# Self-service vaccination booth

**Who it is for**
- Pharmacy chains, employers and travel hubs that want to vaccinate where no nurse is on hand.
- One adult at a time pays, sits down, gets one injection in the upper arm and leaves. Staff only refill and empty the booth.

**The user**
- Sitter up to 150 kg. Injection site 410 to 580 mm above the seat.
- The seat stays put under a 300 N push at its edge.
- Screened from passers-by during the injection.
- Skin is disinfected first, without staff.

**The dose**
- Needle-free 1 mL cartridge from the vaccine filler: 55 mm long, 12 mm body, 14 mm collar, locking groove 42.5 mm behind the tip. It comes in a sterile cap 18.5 mm across.
- Its 6.5 mm plunger needs a 30 mm stroke at 22 MPa or more. The casing is rated at 35 MPa, which no fault may exceed.
- Fire only with the nozzle held on the skin at 20 to 50 N.
- No single fault may press the nozzle on a person with more than 70 N.
- Store at 2 to 8 °C, with an alarm. Inject within 2 minutes of leaving the cold.
- At least 20 doses between refills. Spent cartridges go to a closed clinical waste bin.

**The site**
- Indoors, 15 to 30 °C, on a hard floor. Only a mains socket is available: 230 V, 700 W.
- Within 2.7 by 2.4 m of floor and 2.3 m of height; 350 kg at most.
- Takes ISO/IEC 7810 ID-1 payment cards.

**Making it**
- 120 booths a year.
- The maker is a sheet-metal and machining shop. Large steel moulds are out at this volume, and assembly is by hand.

The designer's answer:

## What the dose and the sitter ask for

The cartridge's plunger has 33.2 mm² of area. So 22 MPa takes 730 N over 30 mm, and 35 MPa is reached at 1,160 N. The sitter weighs 1,472 N; with 26 kg of moving seat and carriage, the lift raises 1,730 N. The injection site varies by 170 mm in height, far more than the nozzle must move to aim.

## Bring the arm to the injector

| Option | At the brief's limits | Verdict |
|---|---|---|
| Fixed seat, tall stage | The guard's opening grows to about 200 mm, enough for a whole forearm | Rejected |
| Articulated arm beside the sitter | A 2 kg injector swings near the face, with no guard between | Rejected |
| Lifting seat, short stage behind a port | 140 mm of lift plus 30 mm of trim each way gives 200 mm | Chosen |

The port's middle is 880 mm above the floor, and the cushion's top moves between 455 and 315 mm. That reaches sites from 395 to 595 mm above it.

A shutter closes the port. It is smoked polycarbonate that passes infrared, so a camera finds the arm while it is shut. Behind it, a clear guard leaves a slot of 48 by 88 mm. The widest part that passes is 26 mm, and the slot's corners are rounded, so the nozzle can aim 10 mm sideways at its full 30 mm of trim up or down.

## A seat that turns empty, then locks

The user pays standing, then turns the empty seat side-on and sits with the left shoulder to the port. Turning while seated would bring the legs against the seat's beam. A sprung 12 mm bolt enters the spindle's only cross hole, so a bolt that is in proves the position. With the seat slid right back, the backrest's top corner is about 0.42 m from the axis. A 300 N push there is 126 N m, or 6.3 kN at the spindle's 20 mm radius: 56 MPa of shear.

The seat slides back 170 mm in steps of 17 mm. The arm therefore ends within 8.5 mm of the middle, inside the 10 mm of aim.

## Carrying 150 kg in front of the wall

The sitter is 440 mm ahead of the wall: 648 N m. A plain cabinet of this depth and 290 kg would resist with only 2,845 N × 0.14 m = 398 N m, and tip. Four bowed legs stand back to back at the wall and spread at the floor. Their front levelling feet are only 21 mm behind the sitter's centre.

With the seat slid right back:

- **Beam**, 60 × 40 × 4 mm box: 1,730 N × 0.587 m / 8,100 mm³ = 125 MPa, in S355. The load also twists the beam by 1,730 N × 0.15 m = 260 N m; the stress this causes at the bolt's 78 × 30 mm window in the underside has to be worked out.
- **Lift bearings**: 1,730 N × 0.69 m / 0.219 m / 2 = 2.7 kN each, against 6.7 kN.
- **Lift shafts**, 25 mm, with the seat at its lowest: 1.2 kN × 0.225 m / 1,534 mm³ = 176 MPa, in hardened steel.
- **Spindle neck**, 36 mm: 1,472 N × 0.17 m / 4,580 mm³ = 55 MPa.

## Driving the dose

A spring would hold at least 22 J against the arm while it waits. A motor would add weight at the nozzle. Air leaves the cylinder empty until the valve opens, and it vents without power. The booth carries its own compressor and 2 L receiver.

A 50 mm piston at 5 bar gives 982 N. Less 90 N of return spring and 25 N of seal friction, 867 N remains, or 26 MPa. A 40 mm piston would give only 15 MPa. At 4.7 bar, the lowest pressure at which firing is allowed, the cartridge still gets 24 MPa. A relief valve holds a failed regulator to 6 bar. Without help from friction, that is (1,178 − 39) N / 33.2 mm² = 34.3 MPa.

This force closes inside the injector through four M5 tie screws, so the stage carries the injector's weight and the push on the skin, but not the firing force.

## Cold until the last seconds

A straight row of 24 cartridges would be 470 mm long. A disc with 24 stations on a 75 mm radius fits a round foam box about 206 mm across. The nose draws a cartridge out of its cap only once the arm is in place. A timer blocks the shot 60 s after the pick.

## What each axis needs and gets

| Axis | Needs | Gets |
|---|---|---|
| Seat lift | 1,730 N | 2,500 N, self-locking worm |
| Traverse | 6 N to speed up 6 kg at 1 m/s², plus drag | 100 N |
| Trim | 38 N for 3.9 kg | 150 N |
| Approach | 35 N | 50 N from the servo, limited by a magnetic slip clutch |
| Magazine | 0.1 N m, half full | 1.2 N m |
| Shutter | a few newtons | 20 N, current-limited |

The clutch slips at 0.05 N m. On a 5 mm screw that is a steady 63 N without losses, whatever the servo does. X and Z have no power while the shutter is open.

## Materials and processes for 120 a year

| Pieces | Material | Process and what it asks |
|---|---|---|
| Legs, curtain tracks | aluminium 6063-T6 | extruded, rolled soft, aged; holes drilled afterwards |
| Canopy rings | plywood | routed in arcs that fit a standard sheet |
| Ring blocks | aluminium A356 | sand cast; draft and 5 mm walls |
| Wall carcass, doors, feet | S235 | laser and brake; the carcass and feet welded |
| Beam, post, saddle, spindle | S355 | sawn, milled or turned, then welded |
| Console, foot covers, seat shell | ABS | vacuum formed from 3 mm sheet; needs draft |
| Header caps | ABS | small injection mould |
| Stage and injector blocks | aluminium 6061-T6 | milled from several sides |
| Nose; jaws; lock sleeve | 304; 420; brass | turned; jaws hardened |
| Chute, drip tray, clips, beam guard | PA12 | nylon powder printing, no tool |
| Port ring | EPDM | moulded |

Drives, guides, air parts, safety relay, cooler, displays and waste bin are bought.

## Leads, assembly and service

Nine leads and tubes reach the stage through a drag chain of 48 mm radius under the cabinet roof. The bolt's lead runs inside beam and post, so none crosses the swivel.

The wall is welded first, then takes the lift, legs and air system. The stage is built on its tray and slides in from the front. Console, electronics, screen, doors and seat follow; rings and curtain go on last, at the site. Staff refill through the console's lid, which two electric latches hold. The bin, air system and electronics plate are behind the rear doors, and the computer is behind a screwed cover above them.

## Check against the brief

| Target | Verdict |
|---|---|
| 2.7 × 2.4 × 2.3 m | Met: 2.38 × 2.15 × 2.08 m, and 2.28 m high once the canopy is raised |
| 350 kg | Met by estimate: 290 kg; to be weighed |
| 150 kg sitter | Lift, shafts, beam, spindle and lift bearings hold by calculation, except that the stress at the beam's window has yet to be worked out; the seat's slide and the welds are to be proof-loaded |
| Site 410 to 580 mm | 395 to 595 mm above the unpressed cushion; to be tested with a sitter, as sinking in by more than 15 mm would put the lowest sites out of reach and call for firmer foam |
| 300 N push | Bolt holds by calculation; whole seat to be tested |
| 22 to 35 MPa, 1 mL | 24 to 34.3 MPa by calculation, under steady air. The rod's blow on the plunger adds a peak that must be worked out before release, as a failed regulator leaves only 0.7 MPa below the casing's limit. The rod starts 0.5 mm behind the cartridge, which may cost as much of the stroke, and the jaws leave the cartridge about 0.3 mm of play, so the piston travels 31 mm, which leaves the plunger 30.2 mm; pressure and volume to be tested |
| Fire only at 20 to 50 N | Met: interlocked at 25 to 45 N |
| 70 N in a fault | 63 N steady by calculation; the jolt of a runaway servo is to be tested |
| 20 doses | Met: 24 stations |
| 2 to 8 °C, alarm | Logger fitted; cooling at 30 °C to be tested |
| 2 minutes | Met: locked out after 60 s |
| Disinfection | Spray fitted, but not yet right for every aim: 10 mm toward the spray's side at the lowest trim, the jet's middle is 24 mm off the slot's, where the rounded corner leaves 20 mm, so the guard catches it. The slot only just passes the injector's nose at its furthest aims, so the spray nozzle must be moved or turned instead; coverage and time to act are then to be tested |
| Closed waste bin | Met: a chute drops cartridges into a 9 L bin behind a locked door. An open top would miss the need, so the bin has a fixed lid with a self-closing flap under the chute, whose swing leaves 7.8 L to fill. The flap's spring gives 4 N mm, of which its own weight takes 2.6; a cartridge's 0.16 N overcomes the rest from 9 mm off the hinge. Whether so light a cartridge always opens it is to be tested |
| 230 V, 700 W | Supplies rated at 672 W output; with their losses, full output could pass 700 W, so the mains draw is to be tested. All loads at once come to about 550 W: 124 W at 12 V, 120 W for the compressor, 75 W for the lift, 50 W for the servo and at most 182 W for the rest. With supplies of 85% efficiency that is 650 W from the mains. Should the test show more than 700 W, the compressor must pause while the lift runs |
| ID-1 cards | Met: the reader's slot is 55 × 1.2 mm, the card 54 × 0.76 mm |
| Screening | Missed in part. The front rail is 3.1 m long, and its cloth 3.6 m wide, so that it still closes after shrinking by 5% in the wash; it parks in 28 pleats. For the raised rail it must become 260 mm taller. Each end of the rail stands 0.53 m off the wall, open to view from behind, so a fixed cloth must close both gaps; what carries it, and how the parked curtain gets past it, has to be worked out with the legs |
| 120 a year | Processes chosen for it; labour not costed |

Weak spots remain. The curtain rail's underside is at 1,743 mm, so tall users must duck. The legs must be redrawn to carry rings and rail 260 mm higher, which puts the rail at 2,003 mm, a doorway's height; their stiffness has to be worked out again. Only the left arm can be treated. A slim hand can pass the guard's slot, where only the force limit protects it. Approach and shot must therefore need a held button for each hand. The console's button suits the left hand. A second one beside it, 260 mm off so that one hand can't hold both, would be about 0.8 m from the right shoulder, too far for a short arm; its place has to be worked out, and the sitter's reach to both is to be tested. Several stage plates are reamed in pairs, so a spare comes with its mate.

The model below doesn't have the higher canopy with its taller cloth, the two fixed cloths, a spray that clears the guard at every aim or the second hand's button yet, nor does its safety relay ask for held buttons before approach and shot. All of them hold up its release.

design.py (build123d, millimetres) builds the pieces and their assembly, and ends with product, the parts list, where each made piece names the folder of its shop programs. Its other words: bodies: what moves as one, the first standing still; joins: how the copies of a body hold; joints: a tree, each at 0 in the pose drawn; stops: copies that meet at the end of a range; couples: gears, screws, belts and cables; followers: pushed along until they touch; springs: their two ends; cables: drawn only; order: each copy with the way it comes from, and how far; show: about six seconds of the product at work; carries: the load of its use; yearly: how many are made in a year; spec: the ratings, loads, sizes and flows of such a product; drives: what moves each axis; tools: tool points with their payload; tolerances: datums, sizes and fits that matter, by piece. Part 1 of 6:

FILE: design.py
"""Self-service vaccination booth: four bowed legs, two rings, a wall with screen and console, a seat on a lift
and behind the port a three-axis stage that fires needle-free cartridges from a chilled magazine."""

from functools import cache
from math import acos, atan2, cos, degrees, exp, hypot, log, pi, radians, sin, sqrt, tan

from build123d import *


# ---------------------------------------------------------------- sizes
# Legs: arcs of one extruded section, back to back at the waist
LEG_X, LEG_W, LEG_D, LEG_WALL = 620, 166, 95, 4
LEG_R, WAIST_Z, WAIST_GAP = 1397.5, 850, 10
LEG_BAND, LEG_BAND_W = 10, 26  # thick band in each side wall that takes the threads
LEG_ANGLES = (-35, -17, 23, 51.8)  # foot, two seams, head
SEAM, SEAM_SCREW_X, SEAM_SCREW_Z = 0.04, 57, 18  # the seam's gap is an angle too
STRIP_W, STRIP_T, STRIP_ANGLES = 26, 1.5, (-34, 51.5)
SPLICE_W, SPLICE_T, SPLICE_ANGLE = 140, 6, 3
WAIST_T, WAIST_ANGLES, WAIST_BOLTS = 12, (-6, 3, 12), (780, 1080)
# Feet
FOOT_Y, FOOT_L, FOOT_W, FOOT_END, FOOT_CROWN = -329, 402, 206, 60, 140
FOOT_DRAFT = 3  # the covers' tops fall toward the sides
FOOT_T, FOOT_RIB_T, FOOT_PLATE_T, FOOT_PLATE_Z, LEVELLER_AT, FOOT_SCREW_ANGLES = 10, 6, 12, 6, (45, 150), (-34.3, -32.5)
SHIM_T = 1  # each cheek stands so far off the leg, and is shimmed to suit it
SKIN = 3  # wall of the formed shells
# Canopy: ovals of four arcs
FRONT_R, SIDE_R, FRONT_ANGLE = 1240, 935, 30
RING_W, RING_T, RING_EDGE, RING_Z, RING_GAP, RING_SEAM = 200, 25, 12, 1880, 88, 0.02
RING_GRIP = 12  # the wood under a screw's head
BLOCK_SPAN, BLOCK_OUT, BLOCK_WALL, BLOCK_SEAT, BLOCK_LID, RING_SCREWS = (-148, 198), 12, 5, 6, 2, (-115, -25, 25, 165)
TRACK_D, TRACK_WALL, TRACK_SLOT, TRACK_Z, TRACK_FLAT, TRACK_IN = 30, 1.5, 8, 1758, 13.5, 35
HANGER_D, HANGERS = 12, (50, 720)  # along the side arc from its ends
CURTAIN_Z, CURTAIN_T, CURTAIN_FROM, PLEAT_ANGLE, PLEATS, PLEAT_OUT, PLEAT_R = (130, 1734), 0.5, -10, 2.4, 28, 95, 8
# Wall
WALL_X, WALL_Y, WALL_Z, PANEL_T, COVER_T, HEADER_T = 525, 60, 230, 2, 1.5, 1.5
FRAME_Y, FRAME_T, FRONT_FLANGE, REAR_FLANGE = WALL_Y - PANEL_T, 2, 45, 27
GAP_Z, SEAM_Z, HEADER_Z, TOP_Z = (642, 657), 1175, 1901, 2080
CAP_W, CAP_CHAMFER, CAP_WALL, CAP_DRAFT = 85, (36, 24), 2.5, 1
CAP_SCREW_Y, CAP_SCREW_Z, CAP_BOSS = 30, 2000, 20
SCREEN_W, SCREEN_H, SCREEN_Z = 768, 469, 1492
RIB_X, RIB_Z, RIB_W, RIB_T = (428, 476), (1222, 1750), 16, 6
REAR_Y, DECK_Z, DECK_T, SHELF_Z, COVER_TOP = 198, 726, 3, 1210, 2054
# Console
CONSOLE_X, CONSOLE_Y, CONSOLE_Z, LOBE_Z, DESK_Z = 520, -235, 697, 1138, 1027
CONSOLE_BACK, CONSOLE_EDGE, CONSOLE_DRAFT = -59, 50, 3
CONSOLE_SEAM, CONSOLE_GAP = ((-60, 1033), (88, 950)), 2
PORT_X, PORT_Z, PORT_D, PORT_BORE, PORT_RISE = -265, 880, 235, 178, 15
CARD_AT, CARD_W, CARD_H = (138, 857), 100, 24
STOP_AT, BUTTON_AT, STOP_D = (70, 752), (120, 752), 30
DISPLAY_AT, DISPLAY_W, DISPLAY_H = (337, 860), 234, 116
# Seat
SEAT_X, SEAT_Y, SEAT_TURN = -38, -500, 15
HUB_D, HUB_Z, BEAM_TOP = 84, (290, 361), 332
RIM_D, RIM_WALL, RIM_Z, RIM_LEAN, RIM_R = 38, 2, 465, 30, 85
RIM_FOOT, RIM_TOP = (296, -25), (185, 395)  # in the rim's leaning plane
ARM_T, ARM_Z, PAN_Z, PAN_FLAT, PAN_SLOPE, PAN_T = 12, 342, 396, 110, 25, 3
KEEL_W, KEEL_T, KEEL_TAIL_Z, KEEL_END_T, CUSHION_Y = 98, 5, 368, 6, 312
CUSHION_Z = 455

X, Y, Z = Vector(1, 0, 0), Vector(0, 1, 0), Vector(0, 0, 1)
CUT, KEEP = Mode.SUBTRACT, Mode.INTERSECT
HOME = Location()
FIX = {}  # every set of screws, nuts and studs: name -> (standard, places)


# ---------------------------------------------------------------- features
def on(point, way):
    """A place at a point, its z along a direction."""
    return Plane(Vector(point), z_dir=Vector(way)).location


def polar(r, angle, centre=(0, 0)):
    return centre[0] + r * cos(radians(angle)), centre[1] + r * sin(radians(angle))


def grid(a, b):
    return [(i * a / 2, j * b / 2) for i in (-1, 1) for j in (-1, 1)]


def outline(points):
    """A face from corners (u, v) or (u, v, radius)."""
    ends = []
    for before, corner, after in zip(points[-1:] + points[:-1], points, points[1:] + points[:1]):
        p = Vector(corner[:2])
        if len(corner) == 2 or not corner[2]:
            ends.append((p, None, p))
            continue
        a, b = (Vector(before[:2]) - p).normalized(), (Vector(after[:2]) - p).normalized()
        half, r = acos(a.dot(b)) / 2, corner[2]
        ends.append((p + a * (r / tan(half)), p + (a + b).normalized() * (r / sin(half) - r), p + b * (r / tan(half))))
    edges = []
    for (start, middle, end), following in zip(ends, ends[1:] + ends[:1]):
        if middle is not None:
            edges.append(Edge.make_three_point_arc(start, middle, end))
        if (following[0] - end).length > 1e-6:
            edges.append(Edge.make_line(end, following[0]))
    return Face(Wire(edges))


def rectangle(u0, u1, v0, v1, r=0):
    return [(u0, v0, r), (u1, v0, r), (u1, v1, r), (u0, v1, r)]


def shifted(points, by, closed=True):
    """The corners of a parallel outline, to the left of the way round."""
    out = []
    for k, corner in enumerate(points):
        p = Vector(corner[:2])
        a = (p - Vector(points[k - 1][:2])).normalized() if closed or k else None
        b = (Vector(points[(k + 1) % len(points)][:2]) - p).normalized() if closed or k < len(points) - 1 else a
        a = b if a is None else a
        q = p + Z.cross(a + b) * (by / (1 + a.dot(b)))
        r = corner[2] - by * (1 if a.cross(b).Z > 0 else -1) if len(corner) > 2 and corner[2] else 0
        out.append((q.X, q.Y, max(r, 0)))
    return out


def folded(points, t, r):
    """The section of a bent sheet: one face runs through the points, the metal lies to the left, r is the inside radius."""
    path = [points[0]]
    for a, p, b in zip(points, points[1:], points[2:]):
        left = (p[0] - a[0]) * (b[1] - p[1]) > (p[1] - a[1]) * (b[0] - p[0])
        path.append((*p, r + t if left else r))
    path.append(points[-1])
    return path + shifted(path, t, closed=False)[::-1]


def prism(shape, along, start, end, mode=Mode.ADD):
    """Extrudes an outline along an axis; it is drawn in (y, z), (x, z) or (x, y)."""
    face = outline(shape) if isinstance(shape, list) else shape
    plane = {"x": Plane.YZ.offset(start), "y": Plane.XZ.offset(-start), "z": Plane.XY.offset(start)}[along]
    extrude(plane * face, end - start, dir={"x": X, "y": Y, "z": Z}[along], mode=mode)


def block(x0, x1, y0, y1, z0, z1, mode=Mode.ADD):
    with Locations(((x0 + x1) / 2, (y0 + y1) / 2, (z0 + z1) / 2)):
        Box(abs(x1 - x0), abs(y1 - y0), abs(z1 - z0), mode=mode)


def rod(points, way, d, length, mode=Mode.ADD):
    """Cylinders from one point, or from each of a list, along a direction."""
    with Locations(*[on(p, way) for p in (points if isinstance(points, list) else [points])]):
        Cylinder(d / 2, length, align=(Align.CENTER, Align.CENTER, Align.MIN), mode=mode)


def bore(points, way, d, length):
    rod(points, way, d, length, CUT)


def turned(profile, place=HOME, mode=Mode.ADD):
    """Revolves a profile of (radius, z) about the z of a place."""
    revolve((Plane.XZ * outline(profile)).moved(place), Axis(place.position, Plane(place).z_dir), mode=mode)


def seat(point, way, d, depth, lead=0.5):
    """A fitting bore with a lead-in chamfer."""
    turned([(0, 0), (d / 2 + lead, 0), (d / 2, lead), (d / 2, depth), (0, depth)], on(point, way), CUT)


def flange(a, b, up, out, t, shape, angle=90, r=None):
    """Folds a flange on the edge a to b of a sheet's underside, toward up; shape is its flat length or its outline from a."""
    a, along, up, out, r = Vector(a), Vector(b) - Vector(a), Vector(up), Vector(out), r or t
    pivot = Axis(a + up * (t + r), out.cross(up))
    revolve(Face(Wire.make_polygon([a, a + along, a + along + up * t, a + up * t])), pivot, angle)
    shape = shape if isinstance(shape, list) else rectangle(0, along.length, 0, shape)
    flat = Plane(a, along, along.cross(out)) * outline(shape)
    add(Solid.extrude(flat, up * t).rotate(pivot, angle))


# ---------------------------------------------------------------- standard parts and their holes
PITCH = {3: 0.5, 4: 0.7, 5: 0.8, 6: 1, 8: 1.25, 10: 1.5, 12: 1.75}
CLEAR = {3: 3.4, 3.5: 4, 4: 4.5, 4.2: 4.8, 4.8: 5.3, 5: 5.5, 6: 6.6, 8: 9, 10: 11}
CAP_HEAD = {3: 5.5, 4: 7, 5: 8.5, 6: 10, 8: 13, 10: 16}
NUT = {4: (7, 3.2), 5: (8, 4.7), 8: (13, 4), 10: (16, 11.4), 12: (18, 10.8)}
CLINCH = {4: (5.4, 7.9), 5: (6.4, 8.7)}  # shank and body


def sizes(standard):
    kind, size = standard.split()
    return kind, *[float(n) for n in (size.lstrip("M") + "x0").split("x")[:2]]


@cache
def make_standard(standard):
    kind, d, length = sizes(standard)
    r = d / 2
    with BuildPart() as p:
        if kind in ("ISO4032", "ISO4035", "ISO7040"):
            with BuildSketch():
                RegularPolygon(NUT[d][0] / 2, 6, major_radius=False)
                Circle(r, mode=CUT)
            extrude(amount=NUT[d][1])
        elif kind == "CLINCH":
            shank, body = (size / 2 for size in CLINCH[d])
            turned([(r, -0.9), (shank, -0.9), (shank, 0), (body, 0), (body, 2), (r, 2)])
        elif kind == "STANDOFF":
            turned(rectangle(r, 2.1, 0, length))
        elif kind in ("STUD", "ISO2338"):
            rod((0, 0, 0), Z, d, length)
        elif kind == "ORING":
            Torus(r + length / 2, length / 2)
        else:
            head = {"ISO4762": [(r, 0), (CAP_HEAD.get(d, d) / 2, 0), (CAP_HEAD.get(d, d) / 2, d), (0, d)],
                    "ISO7380": [(r, 0), (0.87 * d, 0), (0.87 * d, 0.15 * d), (0.4 * d, 0.55 * d), (0, 0.55 * d)],
                    "TAPPING": [(r, 0), (0.95 * d, 0), (0.95 * d, 0.48 * d), (0.62 * d, 0.83 * d), (0, 0.83 * d)],
                    "ISO10642": [(r, -0.62 * d), (1.12 * d, 0), (0, 0)], "ISO4026": [(r, 0), (0, 0)]}[kind]
            turned([(0, -length), (r, -length), *head])
            top = head[-1][1]
            with BuildSketch(Plane.XY.offset(top)):
                RegularPolygon(0.28 * d, 6, major_radius=False)
            extrude(amount=-0.4 * d, mode=CUT)
    return p.part


def fitted(name):
    return [place * make_standard(FIX[name][0]) for place in FIX[name][1]]


def drilled(name, home, profile):
    """Cuts a hole of that profile at each screw of a set that meets the piece, which stands at home."""
    room = BuildPart._get_context().part.bounding_box()
    tool = Solid.revolve(Plane.XZ * outline(profile), 360, Axis.Z)
    tools = [tool.moved(home.inverse() * place) for place in FIX[name][1]]
    add([t for t in tools if room.overlaps(t.bounding_box())], mode=CUT)


def clearance(name, home=HOME, sunk=0, over=1):
    """Clearance holes for a set of screws, countersunk for ISO 10642, or counterbored for a head that lies sunk."""
    kind, d, length = sizes(FIX[name][0])
    r = CLEAR[d] / 2
    head = [(r, over), (0, over)]
    if kind == "ISO10642":
        head = [(r, r - 1.12 * d), (1.12 * d + 0.5, 0.5), (0, 0.5)]
    elif sunk:
        head = [(r, 0), (CAP_HEAD[d] / 2 + 0.5, 0), (CAP_HEAD[d] / 2 + 0.5, sunk), (0, sunk)]
    drilled(name, home, [(0, -length), (r, -length), *head])


def tapped(name, home=HOME, through=0):
    """Tapped holes for a set of screws: blind, with the tap's run-out, or so far past the tip that they go through."""
    _, d, length = sizes(FIX[name][0])
    r, pitch = d / 2, PITCH[d]
    end = -length - (through or 2 * pitch)
    run_out = [(0, end)] if through else [(0, end - 2 * pitch), (r - pitch / 2, end - 2 * pitch), (r - pitch / 2, end)]
    drilled(name, home, [*run_out, (r, end), (r, 0.5), (0, 0.5)])


def plain(name, d, home=HOME, span=(-12, 0)):
    """Plain holes at a set of fasteners: pilots, and holes for studs."""
    drilled(name, home, rectangle(0, d / 2, *span))


def reamed(name, home=HOME, through=0):
    """Holes for a set of dowels: blind, with the drill's point, or so far past the dowel's foot that they go through."""
    _, d, length = sizes(FIX[name][0])
    end = [(0, -through), (d / 2, -through)] if through else [(0, -1 - 0.3 * d), (d / 2, -1)]
    drilled(name, home, [*end, (d / 2, length + 0.5), (0, length + 0.5)])


def behind(name, grip):
    """Places for the nuts of a set of screws."""
    return [at * Pos(0, 0, -grip) * Rot(180, 0, 0) for at in FIX[name][1]]


def clinched(name, home=HOME):
    plain(name, CLINCH[sizes(FIX[name][0])[1]][0], home, (-3, 0))


THREADS = {}  # tapped holes of the bought units, filled as they are drawn


def threaded(unit, name, home=HOME, spare=1.5, over=0):
    """Tapped holes of a bought unit for the screws of a set; over is the thread above a set screw."""
    _, d, length = sizes(FIX[name][0])
    body = BuildPart._get_context().part
    for place in FIX[name][1]:
        axis = Plane(home.inverse() * place)
        along = [axis.origin - axis.z_dir * s for s in (length + spare, -over)]
        inside = body.intersect(Edge.make_line(*along))
        for piece in inside.edges() if inside else []:
            ends = sorted((piece @ 0, piece @ 1), key=lambda p: (p - axis.origin).length)
            THREADS.setdefault(unit, []).append({"male": False, "d": d, "pitch": PITCH[d], "from": rounded(ends[0]), "to": rounded(ends[1])})
    drilled(name, home, rectangle(0, d / 2, -length - spare, over))


def rounded(vector):
    return [round(c, 4) for c in vector]


# ---------------------------------------------------------------- legs and feet
LEG_Y = -(LEG_R + LEG_D / 2 + WAIST_GAP / 2)  # centre of the front legs' arc
LEGS = [Pos(x, 0, 0) * Rot(0, 0, turn) for turn in (0, 180) for x in (-LEG_X, LEG_X)]
FEET = [leg * Pos(0, FOOT_Y, 0) for leg in LEGS]
LEG_SPANS = [(a + SEAM / 2 * (k > 0), b - SEAM / 2 * (k < 2)) for k, (a, b) in enumerate(zip(LEG_ANGLES, LEG_ANGLES[1:]))]
INWARD = (1, -1, -1, 1)  # the side of each leg that faces the wall


def along_leg(leg, angle):
    """A place on a leg's centre line: x across, -y toward the hollow face, z up the leg."""
    return leg * Pos(0, LEG_Y, WAIST_Z) * Rot(angle, 0, 0) * Pos(0, LEG_R, 0)


LOWER_LEGS, UPPER_LEGS = ([along_leg(leg, sum(LEG_SPANS[k]) / 2) for leg in LEGS] for k in (0, 2))
MIDDLE_LEGS = [along_leg(leg, sum(LEG_SPANS[1]) / 2) * Rot(0, 90 - 90 * side, 0) for leg, side in zip(LEGS, INWARD)]
SPLICE_Y = (LEG_D - SPLICE_T) / 2 - LEG_WALL
SPLICES = [along_leg(leg, seam) * Pos(0, side * SPLICE_Y - 0.02 * (side > 0), 0) for leg in LEGS for seam in LEG_ANGLES[1:3] for side in (-1, 1)]
STRIPS = [along_leg(leg, sum(STRIP_ANGLES) / 2) * Pos(0, (STRIP_T - LEG_D) / 2, 0) for leg in LEGS]
WAISTS = [Pos(side * WALL_X, 0, WAIST_Z) * Rot(0, 0, 90 - 90 * side) for side in (-1, 1)]
FORK_X = LEG_W / 2 + SHIM_T
CHEEKS = [foot * Pos(x, 0, 0) for foot in FEET for x in (-FORK_X - FOOT_T, FORK_X)]
SHIMS = [along_leg(leg, sum(FOOT_SCREW_ANGLES) / 2) * Pos(x, 0, 0) for leg in LEGS for x in (-FORK_X, LEG_W / 2)]
FOOT_TOP, FOOT_R = FOOT_PLATE_Z + FOOT_PLATE_T, ((FOOT_L / 2) ** 2 + (FOOT_CROWN - FOOT_END) ** 2) / (2 * (FOOT_CROWN - FOOT_END))
LEVELLER_XY = [(side * LEVELLER_AT[0], side * LEVELLER_AT[1]) for side in (-1, 1)]
LEVELLERS = [foot * Pos(x, y, 0) for foot in FEET for x, y in LEVELLER_XY]
FIX["Leveller nut"] = "ISO4032 M12", [at * Pos(0, 0, FOOT_TOP) for at in LEVELLERS]
COVER_SCREW_X = FORK_X + FOOT_T / 2
COVER_SCREW_Z = FOOT_CROWN - COVER_SCREW_X * tan(radians(FOOT_DRAFT))
SEAM_ROW = degrees(SEAM_SCREW_Z / (LEG_R - SPLICE_Y))  # from a seam to its screws in the hollow face
SEAM_HOLES = [along_leg(leg, seam + k * degrees(SEAM_SCREW_Z / (LEG_R + side * SPLICE_Y))) * on((x, side * LEG_D / 2, 0), Y * side)
              for k in (-1, 1) for leg in LEGS for seam in LEG_ANGLES[1:3] for side in (-1, 1) for x in (-SEAM_SCREW_X, SEAM_SCREW_X)]
PILLARS = SEAM_HOLES[48:50]  # under the entry box, its two pillars take the screws' place
FIX["Seam screw"] = "ISO7380 M6x12", [at for at in SEAM_HOLES if at not in PILLARS]
FIX["Foot screw"] = "ISO7380 M6x20", [along_leg(leg, a) * on((side * (FORK_X + FOOT_T), 0, 0), X * side) for leg in LEGS for side in (-1, 1) for a in FOOT_SCREW_ANGLES]
FIX["Waist screw"] = "ISO10642 M8x20", [along_leg(leg, a) * on((side * (LEG_W / 2 + WAIST_T), 0, 0), X * side) for leg, side in zip(LEGS, INWARD) for a in WAIST_ANGLES]
FIX["Wall bolt"] = "ISO4762 M8x12", [on((side * (WALL_X - FRAME_T), y, z), X * -side) for side in (-1, 1) for y in (-25, 25) for z in WAIST_BOLTS]
FIX["Head screw"] = "ISO4762 M6x25", [along_leg(leg, LEG_ANGLES[3]) * Pos(side * (LEG_W - LEG_BAND) / 2, 0, BLOCK_SEAT) for leg in LEGS for side in (-1, 1)]
FIX["Foot cover screw"] = "ISO7380 M4x12", [foot * Pos(side * COVER_SCREW_X, 0, COVER_SCREW_Z + 0.4) for foot in FEET for side in (-1, 1)]


def leg_section():
    """The extrusion's outline and hollow, in (across, depth)."""
    w, d, groove, band = LEG_W / 2, LEG_D / 2, STRIP_W / 2 + 0.2, LEG_BAND_W / 2
    outer = [(-w, -d, 6), (-groove, -d), (-groove, STRIP_T - d), (groove, STRIP_T - d), (groove, -d), (w, -d, 6), (w, d, 6), (-w, d, 6)]
    half = [(w - LEG_WALL, LEG_WALL - d, 2), (w - LEG_WALL, -band - 6), (w - LEG_BAND, -band), (w - LEG_BAND, band), (w - LEG_WALL, band + 6), (w - LEG_WALL, d - LEG_WALL, 2)]
    return outline(outer), outline(half + [(-p[0], -p[1], *p[2:]) for p in half])


def bowed(face, radius, angle, mode=Mode.ADD):
    """Sweeps a section of the XY plane along an arc whose centre lies toward -y, half the angle each way."""
    pivot = Axis((0, -radius, 0), X)
    revolve(face.rotate(pivot, -angle / 2), pivot, angle, mode=mode)


def leg_tube(k):
    for face, mode in zip(leg_section(), (Mode.ADD, CUT)):
        bowed(face, LEG_R, LEG_SPANS[k][1] - LEG_SPANS[k][0], mode)


def make_lower_leg():
    with BuildPart() as p:
        leg_tube(0)
        clearance("Seam screw", LOWER_LEGS[0])
        tapped("Foot screw", LOWER_LEGS[0], through=3)
    return p.part


def make_middle_leg():
    with BuildPart() as p:
        leg_tube(1)
        clearance("Seam screw", MIDDLE_LEGS[0])
        tapped("Waist screw", MIDDLE_LEGS[0], through=5)
    return p.part


def make_upper_leg():
    with BuildPart() as p:
        leg_tube(2)
        clearance("Seam screw", UPPER_LEGS[0])
        tapped("Head screw", UPPER_LEGS[0])
    return p.part


def make_splice_plate():
    with BuildPart() as p:
        bowed(Face.make_rect(SPLICE_W, SPLICE_T), LEG_R - SPLICE_Y, SPLICE_ANGLE)
        tapped("Seam screw", SPLICES[0], through=2)
    return p.part


STRIP_R = LEG_R + (STRIP_T - LEG_D) / 2


def make_leg_strip():
    with BuildPart() as p:
        bowed(Face.make_rect(STRIP_W, STRIP_T), STRIP_R, STRIP_ANGLES[1] - STRIP_ANGLES[0])
    return p.part


def make_waist_plate():
    """Ties a front and a rear leg together, and carries the wall."""
    with BuildPart() as p:
        prism(rectangle(-110, 110, -175, 320), "x", 0, WAIST_T)
        bore([(0, side * LEG_Y, 0) for side in (-1, 1)], X, 2 * (LEG_R - 24), WAIST_T)
        fillet(p.edges().filter_by(Axis.X), 10)
        clearance("Waist screw", WAISTS[1])
        tapped("Wall bolt", WAISTS[1], through=4)
    return p.part


def make_foot_plate():
    """Ballast under the covers."""
    with BuildPart() as p:
        prism(rectangle(-96, 96, -188, 188, 10), "z", FOOT_PLATE_Z, FOOT_TOP)
        bore([(x, y, 0) for x, y in LEVELLER_XY], Z, 12, 30)
        bore((LEVELLER_AT[0], -LEVELLER_AT[1], 0), Z, 12.5, 30)  # M10 floor anchor
    return p.part


def make_foot_cheek():
    top, base = COVER_SCREW_Z - SKIN - 0.5, FOOT_TOP
    with BuildPart() as p:
        prism([(-60, base), (110, base), (90, 108, 10), (12, top, 10), (-12, top, 10), (-40, 110, 10)], "x", 0, FOOT_T)
        clearance("Foot screw", CHEEKS[1])
        bore((FOOT_T / 2, 0, top), -Z, 4, 11)
        bore((FOOT_T / 2, 0, top), -Z, 3.3, 13)
    return p.part


def make_foot_shim():
    with BuildPart() as p:
        prism(rectangle(-15, 15, -33, 33, 4), "x", 0, SHIM_T)
        clearance("Foot screw", SHIMS[1])
    return p.part


def make_foot_rib():
    """Carries the covers' free edges where a heel may land."""
    with BuildPart() as p:
        block(-FOOT_RIB_T / 2, FOOT_RIB_T / 2, -184, -22, FOOT_TOP, FOOT_CROWN)
        rod((-FOOT_RIB_T, 0, FOOT_CROWN - FOOT_R), X, 2 * (FOOT_R - SKIN - 0.7), 2 * FOOT_RIB_T, KEEP)
        prism([(-155, FOOT_TOP + 18, 6), (-44, FOOT_TOP + 18, 8), (-44, 108, 8), (-155, 64, 6)], "x", -FOOT_RIB_T, FOOT_RIB_T, CUT)
    return p.part


def make_leveller():
    with BuildPart() as p:
        turned([(0, 0), (20, 0), (20, 3), (6, 5), (6, 36), (0, 36)])
    return p.part


def foot_form(inset):
    """Half a foot as a solid, drawn toward +x; inset gives the tool under the sheet."""
    with BuildPart() as p:
        with BuildSketch(Plane.YZ) as s:
            with Locations((0, FOOT_CROWN - FOOT_R)):
                Circle(FOOT_R - inset)
            with Locations((0, -30)):
                Rectangle(FOOT_L - 2 * inset, 2 * FOOT_CROWN, align=(Align.CENTER, Align.MIN), mode=KEEP)
            fillet(s.vertices(), 9 - inset)
        extrude(amount=FOOT_W / 2 - inset, taper=FOOT_DRAFT)
        fillet(p.edges().group_by(Axis.X)[-1], 6 - inset)
        extrude(s.sketch, -6, taper=-FOOT_DRAFT)
    return p.part


def foot_notch():
    """Where the leg passes through the cover, in (y, z)."""
    centre = (LEG_Y - FOOT_Y, WAIST_Z)
    return [polar(LEG_R + side * (LEG_D / 2 + 1), angle, centre) for side, angle in ((-1, -33), (1, -32), (1, -29), (-1, -30))]


def make_right_foot_cover():
    with BuildPart() as p:
        add(foot_form(0))
        add(foot_form(SKIN), mode=CUT)
        block(0.5, FOOT_W, -FOOT_L, FOOT_L, 2, 2 * FOOT_CROWN, KEEP)
        prism(foot_notch(), "x", 0, LEG_W / 2 + 0.6, CUT)
        clearance("Foot cover screw", FEET[0])
    return p.part


def make_left_foot_cover():
    with BuildPart() as p:
        add(mirror(make_right_foot_cover(), Plane.YZ, mode=Mode.PRIVATE))
    return p.part


# ---------------------------------------------------------------- canopy
SIDE_X, FRONT_Y = ((FRONT_R - SIDE_R) * f(radians(FRONT_ANGLE)) for f in (sin, cos))
SIDE_ANGLE = 90 - FRONT_ANGLE
UPPER_RING_Z = RING_Z + RING_T + RING_GAP
QUARTERS = ((1, -1), (-1, 1), (-1, -1), (1, 1))


def on_oval(s, out=0, quarter=(1, -1)):
    """A point s along the oval from the joint of two arcs (toward the side if positive), out from its centre line."""
    r, centre = (SIDE_R, (SIDE_X, 0)) if s > 0 else (FRONT_R, (0, FRONT_Y))
    x, y = polar(r + out, degrees(s / r) - SIDE_ANGLE, centre)
    return x * quarter[0], -y * quarter[1]


def front_arcs(z):
    """The upper ring's arcs lie upside down."""
    return [Rot(0, 0, turn) * Pos(0, FRONT_Y - FRONT_R, z + RING_T / 2) * Rot(0, 0, -90) * Rot(180 * (z > RING_Z), 0, 0) for turn in (0, 180)]


def side_arcs(z):
    return [Rot(0, 0, turn) * Pos(SIDE_X + SIDE_R, 0, z + RING_T / 2) * Rot(180 * (z > RING_Z), 0, 0) for turn in (0, 180)]


BLOCK_Z, BLOCK_H = RING_Z + RING_T, RING_GAP - BLOCK_LID
BLOCK_HOME = Pos(*on_oval(0), BLOCK_Z)
RIGHT_BLOCKS = [Rot(0, 0, turn) * BLOCK_HOME for turn in (0, 180)]
LEFT_BLOCKS = [Rot(0, 0, turn) * Pos(*on_oval(0, 0, (-1, -1)), BLOCK_Z) for turn in (0, 180)]
BLOCK_LIDS = [at * Pos(0, 0, BLOCK_H) for at in RIGHT_BLOCKS] + [at * Pos(0, 0, RING_GAP) * Rot(0, 180, 0) for at in LEFT_BLOCKS]
HANGER_XY = [on_oval(s, -TRACK_IN, q) for s in HANGERS for q in QUARTERS if q != (-1, 1)]
HANGER_L = RING_Z - TRACK_Z - TRACK_FLAT
TRACK_R = SIDE_R - TRACK_IN
FRONT_TRACK, SIDE_TRACK = Pos(-SIDE_X - TRACK_R, 0, TRACK_Z) * Rot(0, 0, 180), Pos(SIDE_X + TRACK_R, 0, TRACK_Z)
FIX["Lower ring screw"] = "ISO7380 M6x25", [on((*on_oval(s, 0, q), BLOCK_Z - RING_GRIP), -Z) for q in QUARTERS for s in RING_SCREWS]
FIX["Upper ring screw"] = "ISO7380 M6x25", [on((*on_oval(s, 0, q), UPPER_RING_Z + RING_GRIP), Z) for q in QUARTERS for s in RING_SCREWS]
FIX["Hanger screw"] = "ISO7380 M5x25", [Pos(*xy, RING_Z + RING_GRIP) for xy in HANGER_XY]
FIX["Track screw"] = "ISO4762 M4x12", [on((*xy, TRACK_Z + TRACK_FLAT - 2), -Z) for xy in HANGER_XY]
FIX["Track stop screw"] = "TAPPING 4.2x25", [Pos(*on_oval(s, -TRACK_IN, q), TRACK_Z + TRACK_FLAT) for s, q in ((SIDE_R * radians(SIDE_ANGLE) - 15, (-1, -1)), (15, (1, 1)))]


def ring_arc(radius, angle):
    """An arc of plywood with rounded edges."""
    pivot, angle = Axis((-radius, 0, 0), Z), angle - RING_SEAM
    section = Plane.XZ * outline(rectangle(-RING_W / 2, RING_W / 2, -RING_T / 2, RING_T / 2, RING_EDGE))
    revolve(section.rotate(pivot, -angle / 2), pivot, angle)


def sunk_holes(name, home):
    """Counterbored holes for a ring's screws."""
    clearance(name, home)
    plain(name, 12, home, (0, RING_T))


def make_front_arc():
    with BuildPart() as p:
        ring_arc(FRONT_R, 2 * FRONT_ANGLE)
        sunk_holes("Lower ring screw", front_arcs(RING_Z)[0])
    return p.part


@cache
def make_upper_side_arc():
    with BuildPart() as p:
        ring_arc(SIDE_R, 2 * SIDE_ANGLE)
        sunk_holes("Lower ring screw", side_arcs(RING_Z)[0])
    return p.part


def make_lower_side_arc():
    with BuildPart() as p:
        add(make_upper_side_arc())
        sunk_holes("Hanger screw", side_arcs(RING_Z)[0])  # the curtain can park on either side
    return p.part


BLOCK_BOSSES = [Vector(on_oval(s)) - Vector(on_oval(0)) for s in RING_SCREWS]
LEG_END = Plane(BLOCK_HOME.inverse() * along_leg(LEGS[1], LEG_ANGLES[3]))


def block_plan():
    """The ring block from above, about the joint of the arcs."""
    x0, y0 = on_oval(0)
    corners = [(*on_oval(BLOCK_SPAN[0], -60), 12), (*on_oval(BLOCK_SPAN[0], BLOCK_OUT), 10), (*on_oval(35, BLOCK_OUT + 12), 900),
               (*on_oval(BLOCK_SPAN[1], BLOCK_OUT), 10), (*on_oval(BLOCK_SPAN[1], -60), 12), (LEG_X + 96, -590, 20), (LEG_X + 96, -530, 10), (LEG_X - 96, -530, 10), (LEG_X - 96, -640, 60)]
    return [(x - x0, y - y0, r) for x, y, r in corners]


def block_body(inset, stock=0):
    """The block as a solid with its draft; with an inset, its hollow; stock is left for the mill."""
    plan = shifted(block_plan(), inset)
    with BuildPart() as p:
        loft([Pos(0, 0, inset or -stock) * outline(shifted(plan, 2)), Pos(0, 0, BLOCK_H + stock) * outline(plan)], ruled=True)
        split(bisect_by=LEG_END.offset(BLOCK_SEAT if inset else -stock), keep=Keep.TOP)
        if inset:
            fillet([edge for face in p.faces().filter_by(GeomType.PLANE) if face.normal_at().Z < -0.5 for edge in face.edges() if edge.center().Z < BLOCK_H], 3)
    return p.part


@cache
def block_hollow(stock=0):
    """What the core leaves free; the bosses for the rings' screws stand on the outer wall."""
    with BuildPart() as p:
        add(block_body(BLOCK_WALL, stock))
        for s, boss in zip(RING_SCREWS, BLOCK_BOSSES):
            out = Vector(on_oval(s, 1)) - Vector(on_oval(s))
            extrude(Plane(boss, out, Z) * outline([(-9, -9, 9), (40, -9), (40, 9), (-9, 9, 9)]), BLOCK_H + 10, dir=Z, taper=1, mode=CUT)
        upright = [edge for edge in p.edges() if edge.bounding_box().size.Z > BLOCK_H / 2]
        fillet([edge for edge in upright if any(9.3 < hypot(edge.center().X - boss.X, edge.center().Y - boss.Y) < 14 for boss in BLOCK_BOSSES)], 2)  # where bosses meet the wall
    return p.part


@cache
def make_right_ring_block():
    with BuildPart() as p:
        add(block_body(0))
        add(block_hollow(), mode=CUT)
        for name in ("Lower ring screw", "Upper ring screw"):
            tapped(name, BLOCK_HOME)
        clearance("Head screw", BLOCK_HOME, over=0.2)
    return p.part


def make_left_ring_block():
    with BuildPart() as p:
        add(mirror(make_right_ring_block(), Plane.YZ, mode=Mode.PRIVATE))
    return p.part


def make_block_lid():
    """Closes the casting from above."""
    with BuildPart() as p:
        prism(block_plan(), "z", 0, BLOCK_LID)
        block(-200, 200, -552 - on_oval(0)[1], 400, 0, BLOCK_LID, CUT)
        clearance("Upper ring screw", BLOCK_LIDS[0])
    return p.part


def track_section():
    """A slotted tube with a flat on top for the hangers."""
    with BuildSketch() as s:
        Circle(TRACK_D / 2)
        with Locations((0, TRACK_FLAT)):
            Rectangle(TRACK_D, 5, align=(Align.CENTER, Align.MIN), mode=CUT)
        with BuildSketch(mode=CUT):
            Circle(TRACK_D / 2 - TRACK_WALL)
            with Locations((0, TRACK_FLAT - 2)):
                Rectangle(TRACK_D, 5, align=(Align.CENTER, Align.MIN), mode=CUT)
        Rectangle(TRACK_SLOT, TRACK_D, align=(Align.CENTER, Align.MAX), mode=CUT)
    return s.face()


TRACK_ARCS = ((TRACK_R, SIDE_ANGLE), (FRONT_R - TRACK_IN, 2 * FRONT_ANGLE), (TRACK_R, SIDE_ANGLE))


def track(arcs, home):
    """Starts at the origin toward +y and turns left."""
    at = Plane.XZ
    for radius, angle in arcs:
        pivot = Axis(at.origin - at.x_dir * radius, Z)
        revolve(at * track_section(), pivot, angle)
        at = Plane(Pos(pivot.position) * Rot(0, 0, angle) * Pos(-pivot.position) * at.location)
    clearance("Track screw", home)
    plain("Track stop screw", 3.3, home, (-3, 0))


def make_front_track():
    with BuildPart() as p:
        track(TRACK_ARCS, FRONT_TRACK)
    return p.part


def make_side_track():
    with BuildPart() as p:
        track(TRACK_ARCS[:1], SIDE_TRACK)
    return p.part


def make_hanger():
    r, top = HANGER_D / 2, HANGER_L
    with BuildPart() as p:
        turned([(0, 14), (1.65, 14), (1.65, 12), (2, 12), (2, 0), (r - 0.5, 0), (r, 0.5), (r, top - 0.5), (r - 0.5, top),
                (2.5, top), (2.5, top - 17), (2.1, top - 17), (2.1, top - 19), (0, top - 19)])
    return p.part


PLEAT_CORNERS = [polar(TRACK_R + PLEAT_OUT * (-1) ** k, CURTAIN_FROM + k * PLEAT_ANGLE) for k in range(PLEATS + 1)]
CURTAIN = Pos(SIDE_X, 0, CURTAIN_Z[0])


def glider_place(a, b):
    """Where a fold of the curtain crosses the track."""
    a, way = Vector(a), (Vector(b) - Vector(a)).normalized()
    s = -a.dot(way) - sqrt(a.dot(way) ** 2 - a.length ** 2 + TRACK_R ** 2)
    return Pos(SIDE_X, 0, TRACK_Z) * Plane(a + way * s, way, Z).location


GLIDERS = [glider_place(*PLEAT_CORNERS[k:k + 2]) for k in range(0, PLEATS, 2)]


def make_curtain():
    with BuildPart() as p:
        path = [tuple(Vector(PLEAT_CORNERS[0]) * 0.75 + Vector(PLEAT_CORNERS[1]) * 0.25)[:2], *PLEAT_CORNERS[1:-1], tuple(Vector(PLEAT_CORNERS[-1]) * 0.6 + Vector(PLEAT_CORNERS[-2]) * 0.4)[:2]]
        prism(folded(path, CURTAIN_T, PLEAT_R), "z", 0, CURTAIN_Z[1] - CURTAIN_Z[0])
    return p.part


def make_glider():
    lip = -sqrt((TRACK_D / 2 - TRACK_WALL) ** 2 - 4.6 ** 2)
    with BuildPart() as p:
        turned([(0, lip + 4), (3, lip + 4), (4.6, lip + 1), (4.6, lip), (3.8, lip), (3.8, -14.7), (6, -14.7), (6, -18), (0, -18)])
        block(-5, 5, -1.5, 0, -45, -18)
    return p.part


# ---------------------------------------------------------------- wall: a welded carcass of folded steel, with panels on hidden studs
FLOOR_Z = WALL_Z + DECK_T
INNER_X, FLANGE_X = WALL_X - FRAME_T, WALL_X - FRONT_FLANGE
BEAM_ANGLE, BEAM_W, BEAM_H, BEAM_WALL = 28, 60, 40, 4  # the beam runs behind the seat
POST_Y, POST_W, POST_D = -52, 80, 40
LIFT_X = round(SEAT_X + (POST_Y - SEAT_Y) * tan(radians(BEAM_ANGLE)))
SHAFT_D, SHAFT_X, SHAFT_Y, LIFT_BASE_T, LIFT_TRAVEL, STAY_X = 25, 90, 28, 10, 140, 135
CHUTE_X, CHUTE_Y, CHUTE_W, CHUTE_D = PORT_X - 80, -26, 76, 44
DOOR_X, DOOR_H, DOOR_T, DOOR_D, DOOR_FACE, DOOR_ANGLE = 502, 972, 1.2, 16, REAR_Y + 17, 100
LOCK_AT, FAN_AT, FAN_HOLES, HINGE_Z, HINGE_AT = (45, 446), (300, 320), 105, 340, (DOOR_X + 3, DOOR_FACE + 6)  # about the door's middle height
VESA, SCREEN_BACK, COMPUTER_X = 200, -12, -280
TRAY_T, CABLE_HOLE, MAINS_HOLE = 6, (150, 150), (-495, 115)
ENTRY = along_leg(LEGS[2], LEG_ANGLES[1] + SEAM_ROW) * Pos(0, -LEG_D / 2, 0) * Rot(0, 0, 180)  # mains entry on the left rear leg: y out of the leg
ENTRY_W, ENTRY_Z = 160, (-148, 232)
PILLAR_L, ENTRY_SCREW_Y, ENTRY_SCREW_Z, INLET_Z = 60, 38, (112, 202), -60
ENTRY_FACE = ENTRY * Pos(0, PILLAR_L + COVER_T, 0)
CAPS = [Pos(side * WALL_X, 0, HEADER_Z + 1) * Rot(0, 0, 90 - 90 * side) for side in (-1, 1)]
PANEL_STUD_X = WALL_X - 37
UPPER_STUDS = [(side * PANEL_STUD_X, z) for side in (-1, 1) for z in (1260, 1690, 1860)]
LOWER_STUDS = [(side * PANEL_STUD_X, z) for side in (-1, 1) for z in (300, 600)]
SHELL_STUDS = [(x, 676) for x in (-440, -130, 40, 440)]
LATCH_X, LATCH_Z, LATCH_D, LATCH_EAR, STRIKE_D, STRIKE_WAIST, PAWL_Z, PAWL_STROKE = 440, 1157, 20, 3, 8, 4, (6, 9), 3  # two latches hold the console's lid
LATCHES = [Plane((side * LATCH_X, FRAME_T - FRAME_Y, LATCH_Z), X, Y).location for side in (-1, 1)]
FIX["Screen panel stud"], FIX["Lower panel stud"] = (("STUD M4x10", [on((x, -WALL_Y, z), Y) for x, z in studs]) for studs in (UPPER_STUDS, LOWER_STUDS))
FIX["Screen panel nut"], FIX["Lower panel nut"] = (("ISO4032 M4", [on((x, FRAME_T - FRAME_Y, z), Y) for x, z in studs]) for studs in (UPPER_STUDS, LOWER_STUDS))
FIX["Console nut"] = "ISO4032 M5", [on((x, DECK_T - FRAME_Y, z), Y) for x, z in SHELL_STUDS]
FIX["Latch stud"] = "STUD M4x10", [latch * Pos(x, 0, -FRAME_T) for latch in LATCHES for x in (-26, 26)]
FIX["Latch nut"] = "ISO4032 M4", [stud * Pos(0, 0, FRAME_T + LATCH_EAR) for stud in FIX["Latch stud"][1]]
FIX["Cap screw"] = "TAPPING 4.2x80", [on((side * INNER_X, y, CAP_SCREW_Z), X * -side) for side in (-1, 1) for y in (-CAP_SCREW_Y, CAP_SCREW_Y)]
FIX["Rear cover screw"] = "TAPPING 4.2x9.5", [on((side * (WALL_X - 16), FRAME_Y + COVER_T, z), Y) for side in (-1, 1) for z in (1250, 1630, 2010)]
FIX["Screen screw"] = "ISO7380 M6x12", [on((x, SCREEN_BACK + FRAME_T, SCREEN_Z + z), Y) for x, z in grid(VESA, VESA)]
FIX["Computer screw"] = "ISO7380 M4x8", [on((COMPUTER_X + x, SCREEN_BACK, SCREEN_Z + z), -Y) for x, z in grid(100, 100)]
ENTRY_GAP = LEG_X - ENTRY_W / 2 - WALL_X
FIX["Entry screw"] = "ISO7380 M5x25", [ENTRY * on((ENTRY_W / 2 + ENTRY_GAP + FRAME_T, ENTRY_SCREW_Y, z), X) for z in ENTRY_SCREW_Z]
FIX["Entry nut"] = "CLINCH M5", behind("Entry screw", FRAME_T + ENTRY_GAP + COVER_T)
FIX["Pillar screw"] = "ISO7380 M6x10", [at * Pos(0, 0, PILLAR_L + COVER_T) for at in PILLARS]
ENTRY_CABLE = (ENTRY * Pos(ENTRY_W / 2 + ENTRY_GAP, ENTRY_SCREW_Y, sum(ENTRY_SCREW_Z) / 2)).position
DOORS = [Pos(0, DOOR_FACE, (WALL_Z + SHELF_Z) / 2) * Rot(0, turn, 0) for turn in (0, 180)]  # the left door is the right one upside down
HINGES = [door * Pos(HINGE_AT[0], HINGE_AT[1] - DOOR_FACE, z) for door in DOORS for z in (-HINGE_Z, HINGE_Z)]
LOCKS = [door * Rot(0, turn, 0) * Pos(side * LOCK_AT[0], -DOOR_T, LOCK_AT[1]) for door in DOORS for side, turn in ((1, 0), (-1, 180))]  # at both free corners
FANS = [door * Pos(FAN_AT[0], -DOOR_T, FAN_AT[1]) for door in DOORS]
FIX["Frame hinge screw"] = "ISO7380 M4x25", [hinge * on((8, -4, z), Y) for hinge in HINGES for z in (-18, 18)]
FIX["Door hinge screw"] = "ISO7380 M4x8", [hinge * on((-20, -2, z), Y) for hinge in HINGES for z in (-18, 18)]
FIX["Frame hinge nut"] = "CLINCH M4", behind("Frame hinge screw", HINGE_AT[1] - 4 - REAR_Y + FRAME_T)
FIX["Door hinge nut"] = "CLINCH M4", behind("Door hinge screw", 4 + DOOR_T)
FIX["Lock screw"] = "ISO7380 M4x6", [lock * on((x, DOOR_T, 0), Y) for lock in LOCKS for x in (-17, 17)]
FIX["Fan screw"] = "TAPPING 4.8x9.5", [fan * on((x, DOOR_T, z), Y) for fan in FANS for x, z in grid(FAN_HOLES, FAN_HOLES)]
FIX["Tray screw"] = "ISO7380 M5x12", [Pos(x, y, DECK_Z + TRAY_T) for x in (-455, 85) for y in (-30, 35)]
FIX["Shaft screw"] = "ISO7380 M8x20", [on((LIFT_X + x, SHAFT_Y, WALL_Z), -Z) for x in (-SHAFT_X, SHAFT_X)]
COMPRESSOR, RECEIVER, DOSER = Pos(-150, 90, FLOOR_Z), Pos(0, 115, FLOOR_Z), Pos(430, 90, FLOOR_Z)
REGULATOR, RELIEF_AT = RECEIVER * Pos(0, 0, 305), (-22, 0, 24)
FIX["Floor screw"] = "ISO7380 M5x12", [unit * on((x, 0, -DECK_T), -Z) for unit in (COMPRESSOR, RECEIVER, DOSER) for x in (-35, 35)]
BIN, BIN_SIZE = Pos(CHUTE_X, 20, FLOOR_Z), (160, 140, 445)
BIN_HINGE, BIN_FLAP_ANGLE = (0, 7, BIN_SIZE[2] - 4.7), 75  # of the flap in the bin's lid
BIN_FLAP = BIN * Pos(0, 0, FRAME_T) * Pos(*BIN_HINGE)
PLATE, PLATE_W, PLATE_H, PLATE_T = Pos(310, 46, DECK_Z), 360, 410, 2  # electronics plate
PARTITION_X, PARTITION_Y, PARTITION_LAP, PARTITION_FLANGE = (50, 520), PLATE.position.Y - PLATE_T - FRAME_T, 24, 46
PARTITION_SCREW_X, PARTITION_HOLE, PARTITION_WAYS = (80, 270, 470), 30, ((175, 1170), (315, 1170))
PARTITION_GROMMETS = [on((x, PARTITION_Y + FRAME_T, z), -Y) for x, z in PARTITION_WAYS]
FIX["Partition screw"] = "ISO7380 M5x8", ([Pos(x, PARTITION_Y + PARTITION_FLANGE - 12, SHELF_Z) for x in PARTITION_SCREW_X]
                                          + [on((x, PLATE.position.Y, DECK_Z + PLATE_H - PARTITION_LAP / 2), Y) for x in PARTITION_SCREW_X])
FIX["Partition nut"] = "CLINCH M5", behind("Partition screw", PLATE_T + FRAME_T)
FIX["Plate screw"] = "ISO7380 M5x8", [PLATE * Pos(x, -18, PLATE_T) for x in (-150, 50, 150)]
FIX["Tray nut"], FIX["Plate nut"] = (("CLINCH M5", behind(name, t + DECK_T)) for name, t in (("Tray screw", TRAY_T), ("Plate screw", PLATE_T)))
CORD_X = 110  # where a cord ties each door to the carcass
EARTH_DROP = 70  # each door's earth lead runs so far below the lower of its studs before it turns


@cache
def side_wall():
    r, upper = 2 * FRAME_T, FRAME_Y
    web = [(r - FRAME_Y, WALL_Z), (REAR_Y - r, WALL_Z), (REAR_Y - r, SHELF_Z), (upper - r - 3, SHELF_Z), (upper - r - 3, SHELF_Z + 4),
           (upper - r, SHELF_Z + 4), (upper - r, TOP_Z - 4), (r - FRAME_Y, TOP_Z - 4)]
    with BuildPart() as p:
        prism(web, "x", -WALL_X, -INNER_X)
        for y, z0, z1, out, width in ((r - FRAME_Y, WALL_Z, TOP_Z - 4, -Y, FRONT_FLANGE), (REAR_Y - r, WALL_Z, SHELF_Z, Y, REAR_FLANGE), (upper - r, SHELF_Z + 4, TOP_Z - 4, Y, REAR_FLANGE)):
            flange((-WALL_X, y, z0), (-WALL_X, y, z1), X, out, FRAME_T, width - r)
        for name in ("Wall bolt", "Cap screw"):
            clearance(name)
        for name in ("Screen panel nut", "Lower panel nut"):
            plain(name, 5)
        plain("Rear cover screw", 3.3)
        clinched("Frame hinge nut")
    return p.part


def make_left_side():
    with BuildPart() as p:
        add(side_wall())
        clearance("Entry screw")
        bore(ENTRY_CABLE, X, 16, FRAME_T)
        plain("Earth stud", 4, span=(0, FRAME_T))
    return p.part

def make_right_side():
    with BuildPart() as p:
        add(mirror(side_wall(), Plane.YZ, mode=Mode.PRIVATE))
        plain("Earth stud", 4, span=(0, FRAME_T))
    return p.part


def make_header():
    with BuildPart() as p:
        prism(folded([(WALL_Y - 0.5, COVER_TOP + 1), (WALL_Y - 0.5, TOP_Z - 1), (0.5 - WALL_Y, TOP_Z - 1), (0.5 - WALL_Y, HEADER_Z + 1)], HEADER_T, HEADER_T), "x", -WALL_X, WALL_X)
    return p.part


def cap_form(inset):
    """The header's end as a solid, drawn toward +x; inset gives its hollow."""
    high, (run, rise) = TOP_Z - HEADER_Z - 2, CAP_CHAMFER
    with BuildPart() as p:
        extrude(Plane.YZ * outline(rectangle(inset - WALL_Y, WALL_Y - inset, inset, high - inset)), CAP_W - inset, dir=X, taper=CAP_DRAFT)
        split(bisect_by=Plane((CAP_W, 0, rise), z_dir=(-rise, 0, run)).offset(inset), keep=Keep.TOP)
        fillet([edge for edge in p.edges() if edge.center().X > 1], 4 - inset)
    return p.part


def make_header_cap():
    with BuildPart() as p:
        add(cap_form(0))
        add(cap_form(CAP_WALL), mode=CUT)
        for y in (-CAP_SCREW_Y, CAP_SCREW_Y):
            turned([(1.7, 0), (4.2, 0), (4.5, CAP_BOSS, 1), (6, CAP_BOSS), (6, CAP_BOSS + 1), (1.5, CAP_BOSS + 1)], on((CAP_W - CAP_WALL - CAP_BOSS, y, CAP_SCREW_Z - HEADER_Z - 1), X))
    return p.part


def make_screen_panel():
    with BuildPart() as p:
        prism(rectangle(-WALL_X, WALL_X, SEAM_Z + 2, HEADER_Z - 1, 2), "y", -WALL_Y, -FRAME_Y)
        prism(rectangle(-SCREEN_W / 2, SCREEN_W / 2, SCREEN_Z - SCREEN_H / 2, SCREEN_Z + SCREEN_H / 2, 2), "y", -WALL_Y, -FRAME_Y, CUT)
        plain("Screen panel stud", 4, span=(0, 5))
    return p.part


def make_screen_rib():
    half = (RIB_Z[1] - RIB_Z[0]) / 2
    with BuildPart() as p:
        prism(rectangle(-RIB_W / 2, RIB_W / 2, -half, half, RIB_W / 2), "y", -RIB_T, 0)
    return p.part


def make_lower_panel():
    left, right, top = LIFT_X - 44, LIFT_X + 36, BEAM_TOP + WEDGE_H + 50  # the slot leaves room for fingers over the beam's guard
    with BuildPart() as p:
        prism([(-WALL_X, WALL_Z, 2), (left, WALL_Z, 2), (left, top, 4), (right, top, 4), (right, WALL_Z, 2), (WALL_X, WALL_Z, 2), (WALL_X, GAP_Z[0], 2), (-WALL_X, GAP_Z[0], 2)], "y", -WALL_Y, -FRAME_Y)
        plain("Lower panel stud", 4, span=(0, 5))
    return p.part


def make_screen():
    with BuildPart() as p:
        block(-400, 400, -FRAME_Y, SCREEN_BACK - 8, SCREEN_Z - 250, SCREEN_Z + 250)
        block(-120, 120, -FRAME_Y, SCREEN_BACK, SCREEN_Z - 120, SCREEN_Z + 120)
        prism(rectangle(0.5 - SCREEN_W / 2, SCREEN_W / 2 - 0.5, SCREEN_Z - SCREEN_H / 2 + 0.5, SCREEN_Z + SCREEN_H / 2 - 0.5, 2), "y", -WALL_Y, -FRAME_Y)
        threaded("Screen", "Screen screw")
    return p.part


def make_floor():
    t, front, rear = DECK_T, 2 * DECK_T - FRAME_Y, REAR_Y - 2 * DECK_T
    left, right, wide = LIFT_X - 44, LIFT_X + 44, WALL_X - REAR_FLANGE
    with BuildPart() as p:
        prism([(-INNER_X, front), (left, front), (left, -8, 3), (right, -8, 3), (right, front), (INNER_X, front), (INNER_X, rear), (-INNER_X, rear)], "z", WALL_Z, FLOOR_Z)
        for x0, x1, y, out, high in ((-FLANGE_X, left, front, -Y, 30), (right, FLANGE_X, front, -Y, 30), (-wide, wide, rear, Y, 20)):
            flange((x0, y, WALL_Z), (x1, y, WALL_Z), Z, out, t, high - 2 * t)
        bore((-CORD_X, REAR_Y, WALL_Z + 13), -Y, 4.5, t)
        for name in ("Shaft screw", "Floor screw"):
            clearance(name)
    return p.part


def make_deck():
    t, front, rear, wide = DECK_T, 2 * DECK_T - FRAME_Y, REAR_Y - 2 * DECK_T, WALL_X - REAR_FLANGE
    with BuildPart() as p:
        block(-INNER_X, INNER_X, front, rear, DECK_Z - t, DECK_Z)
        for x, y, out, high in ((FLANGE_X, front, -Y, 92), (wide, rear, Y, 20)):
            flange((-x, y, DECK_Z), (x, y, DECK_Z), -Z, out, t, high - 2 * t)
        prism(rectangle(CHUTE_X - CHUTE_W / 2, CHUTE_X + CHUTE_W / 2, CHUTE_Y - CHUTE_D / 2 + 2, CHUTE_Y + CHUTE_D / 2, 4), "z", DECK_Z - t, DECK_Z, CUT)
        prism(rectangle(-400, 20, 30, 130, 20), "z", DECK_Z - t, DECK_Z, CUT)
        bore([(LIFT_X + x, SHAFT_Y, DECK_Z) for x in (-SHAFT_X, SHAFT_X)], -Z, SHAFT_D + 0.3, t)
        bore((*CABLE_HOLE, DECK_Z), -Z, 50, t)
        bore((*MAINS_HOLE, DECK_Z), -Z, 20, t)
        clearance("Guard switch screw")
        plain("Console nut", 6.6)
        for name in ("Tray nut", "Plate nut"):
            clinched(name)
    return p.part


def make_shelf():
    """The roof of the cabinet."""
    t, wide, front, rear = FRAME_T, WALL_X - REAR_FLANGE, FRAME_Y + FRAME_T, REAR_Y - 2 * FRAME_T
    with BuildPart() as p:
        block(-INNER_X, INNER_X, front, rear, SHELF_Z - t, SHELF_Z)
        flange((-wide, front, SHELF_Z - t), (wide, front, SHELF_Z - t), Z, -Y, t, 22)
        flange((-wide, rear, SHELF_Z), (wide, rear, SHELF_Z), -Z, Y, t, 16)
        bore((CORD_X, REAR_Y, SHELF_Z - 12), -Y, 4.5, t)
        for name in ("Chain screw", "Comb screw", "Partition screw"):
            clearance(name)
    return p.part


def make_mid_rail():
    with BuildPart() as p:
        prism(folded([(20 - FRAME_Y, 1200), (-FRAME_Y, 1200), (-FRAME_Y, 1140)], FRAME_T, FRAME_T), "x", -FLANGE_X, FLANGE_X)
        bore([(side * LATCH_X, -FRAME_Y, LATCH_Z) for side in (-1, 1)], Y, STRIKE_D + 1, FRAME_T)
        bore((0, -FRAME_Y, LATCH_Z), Y, 6, FRAME_T)  # for the lid's middle pin
        plain("Latch stud", 4, span=(0, FRAME_T))
    return p.part
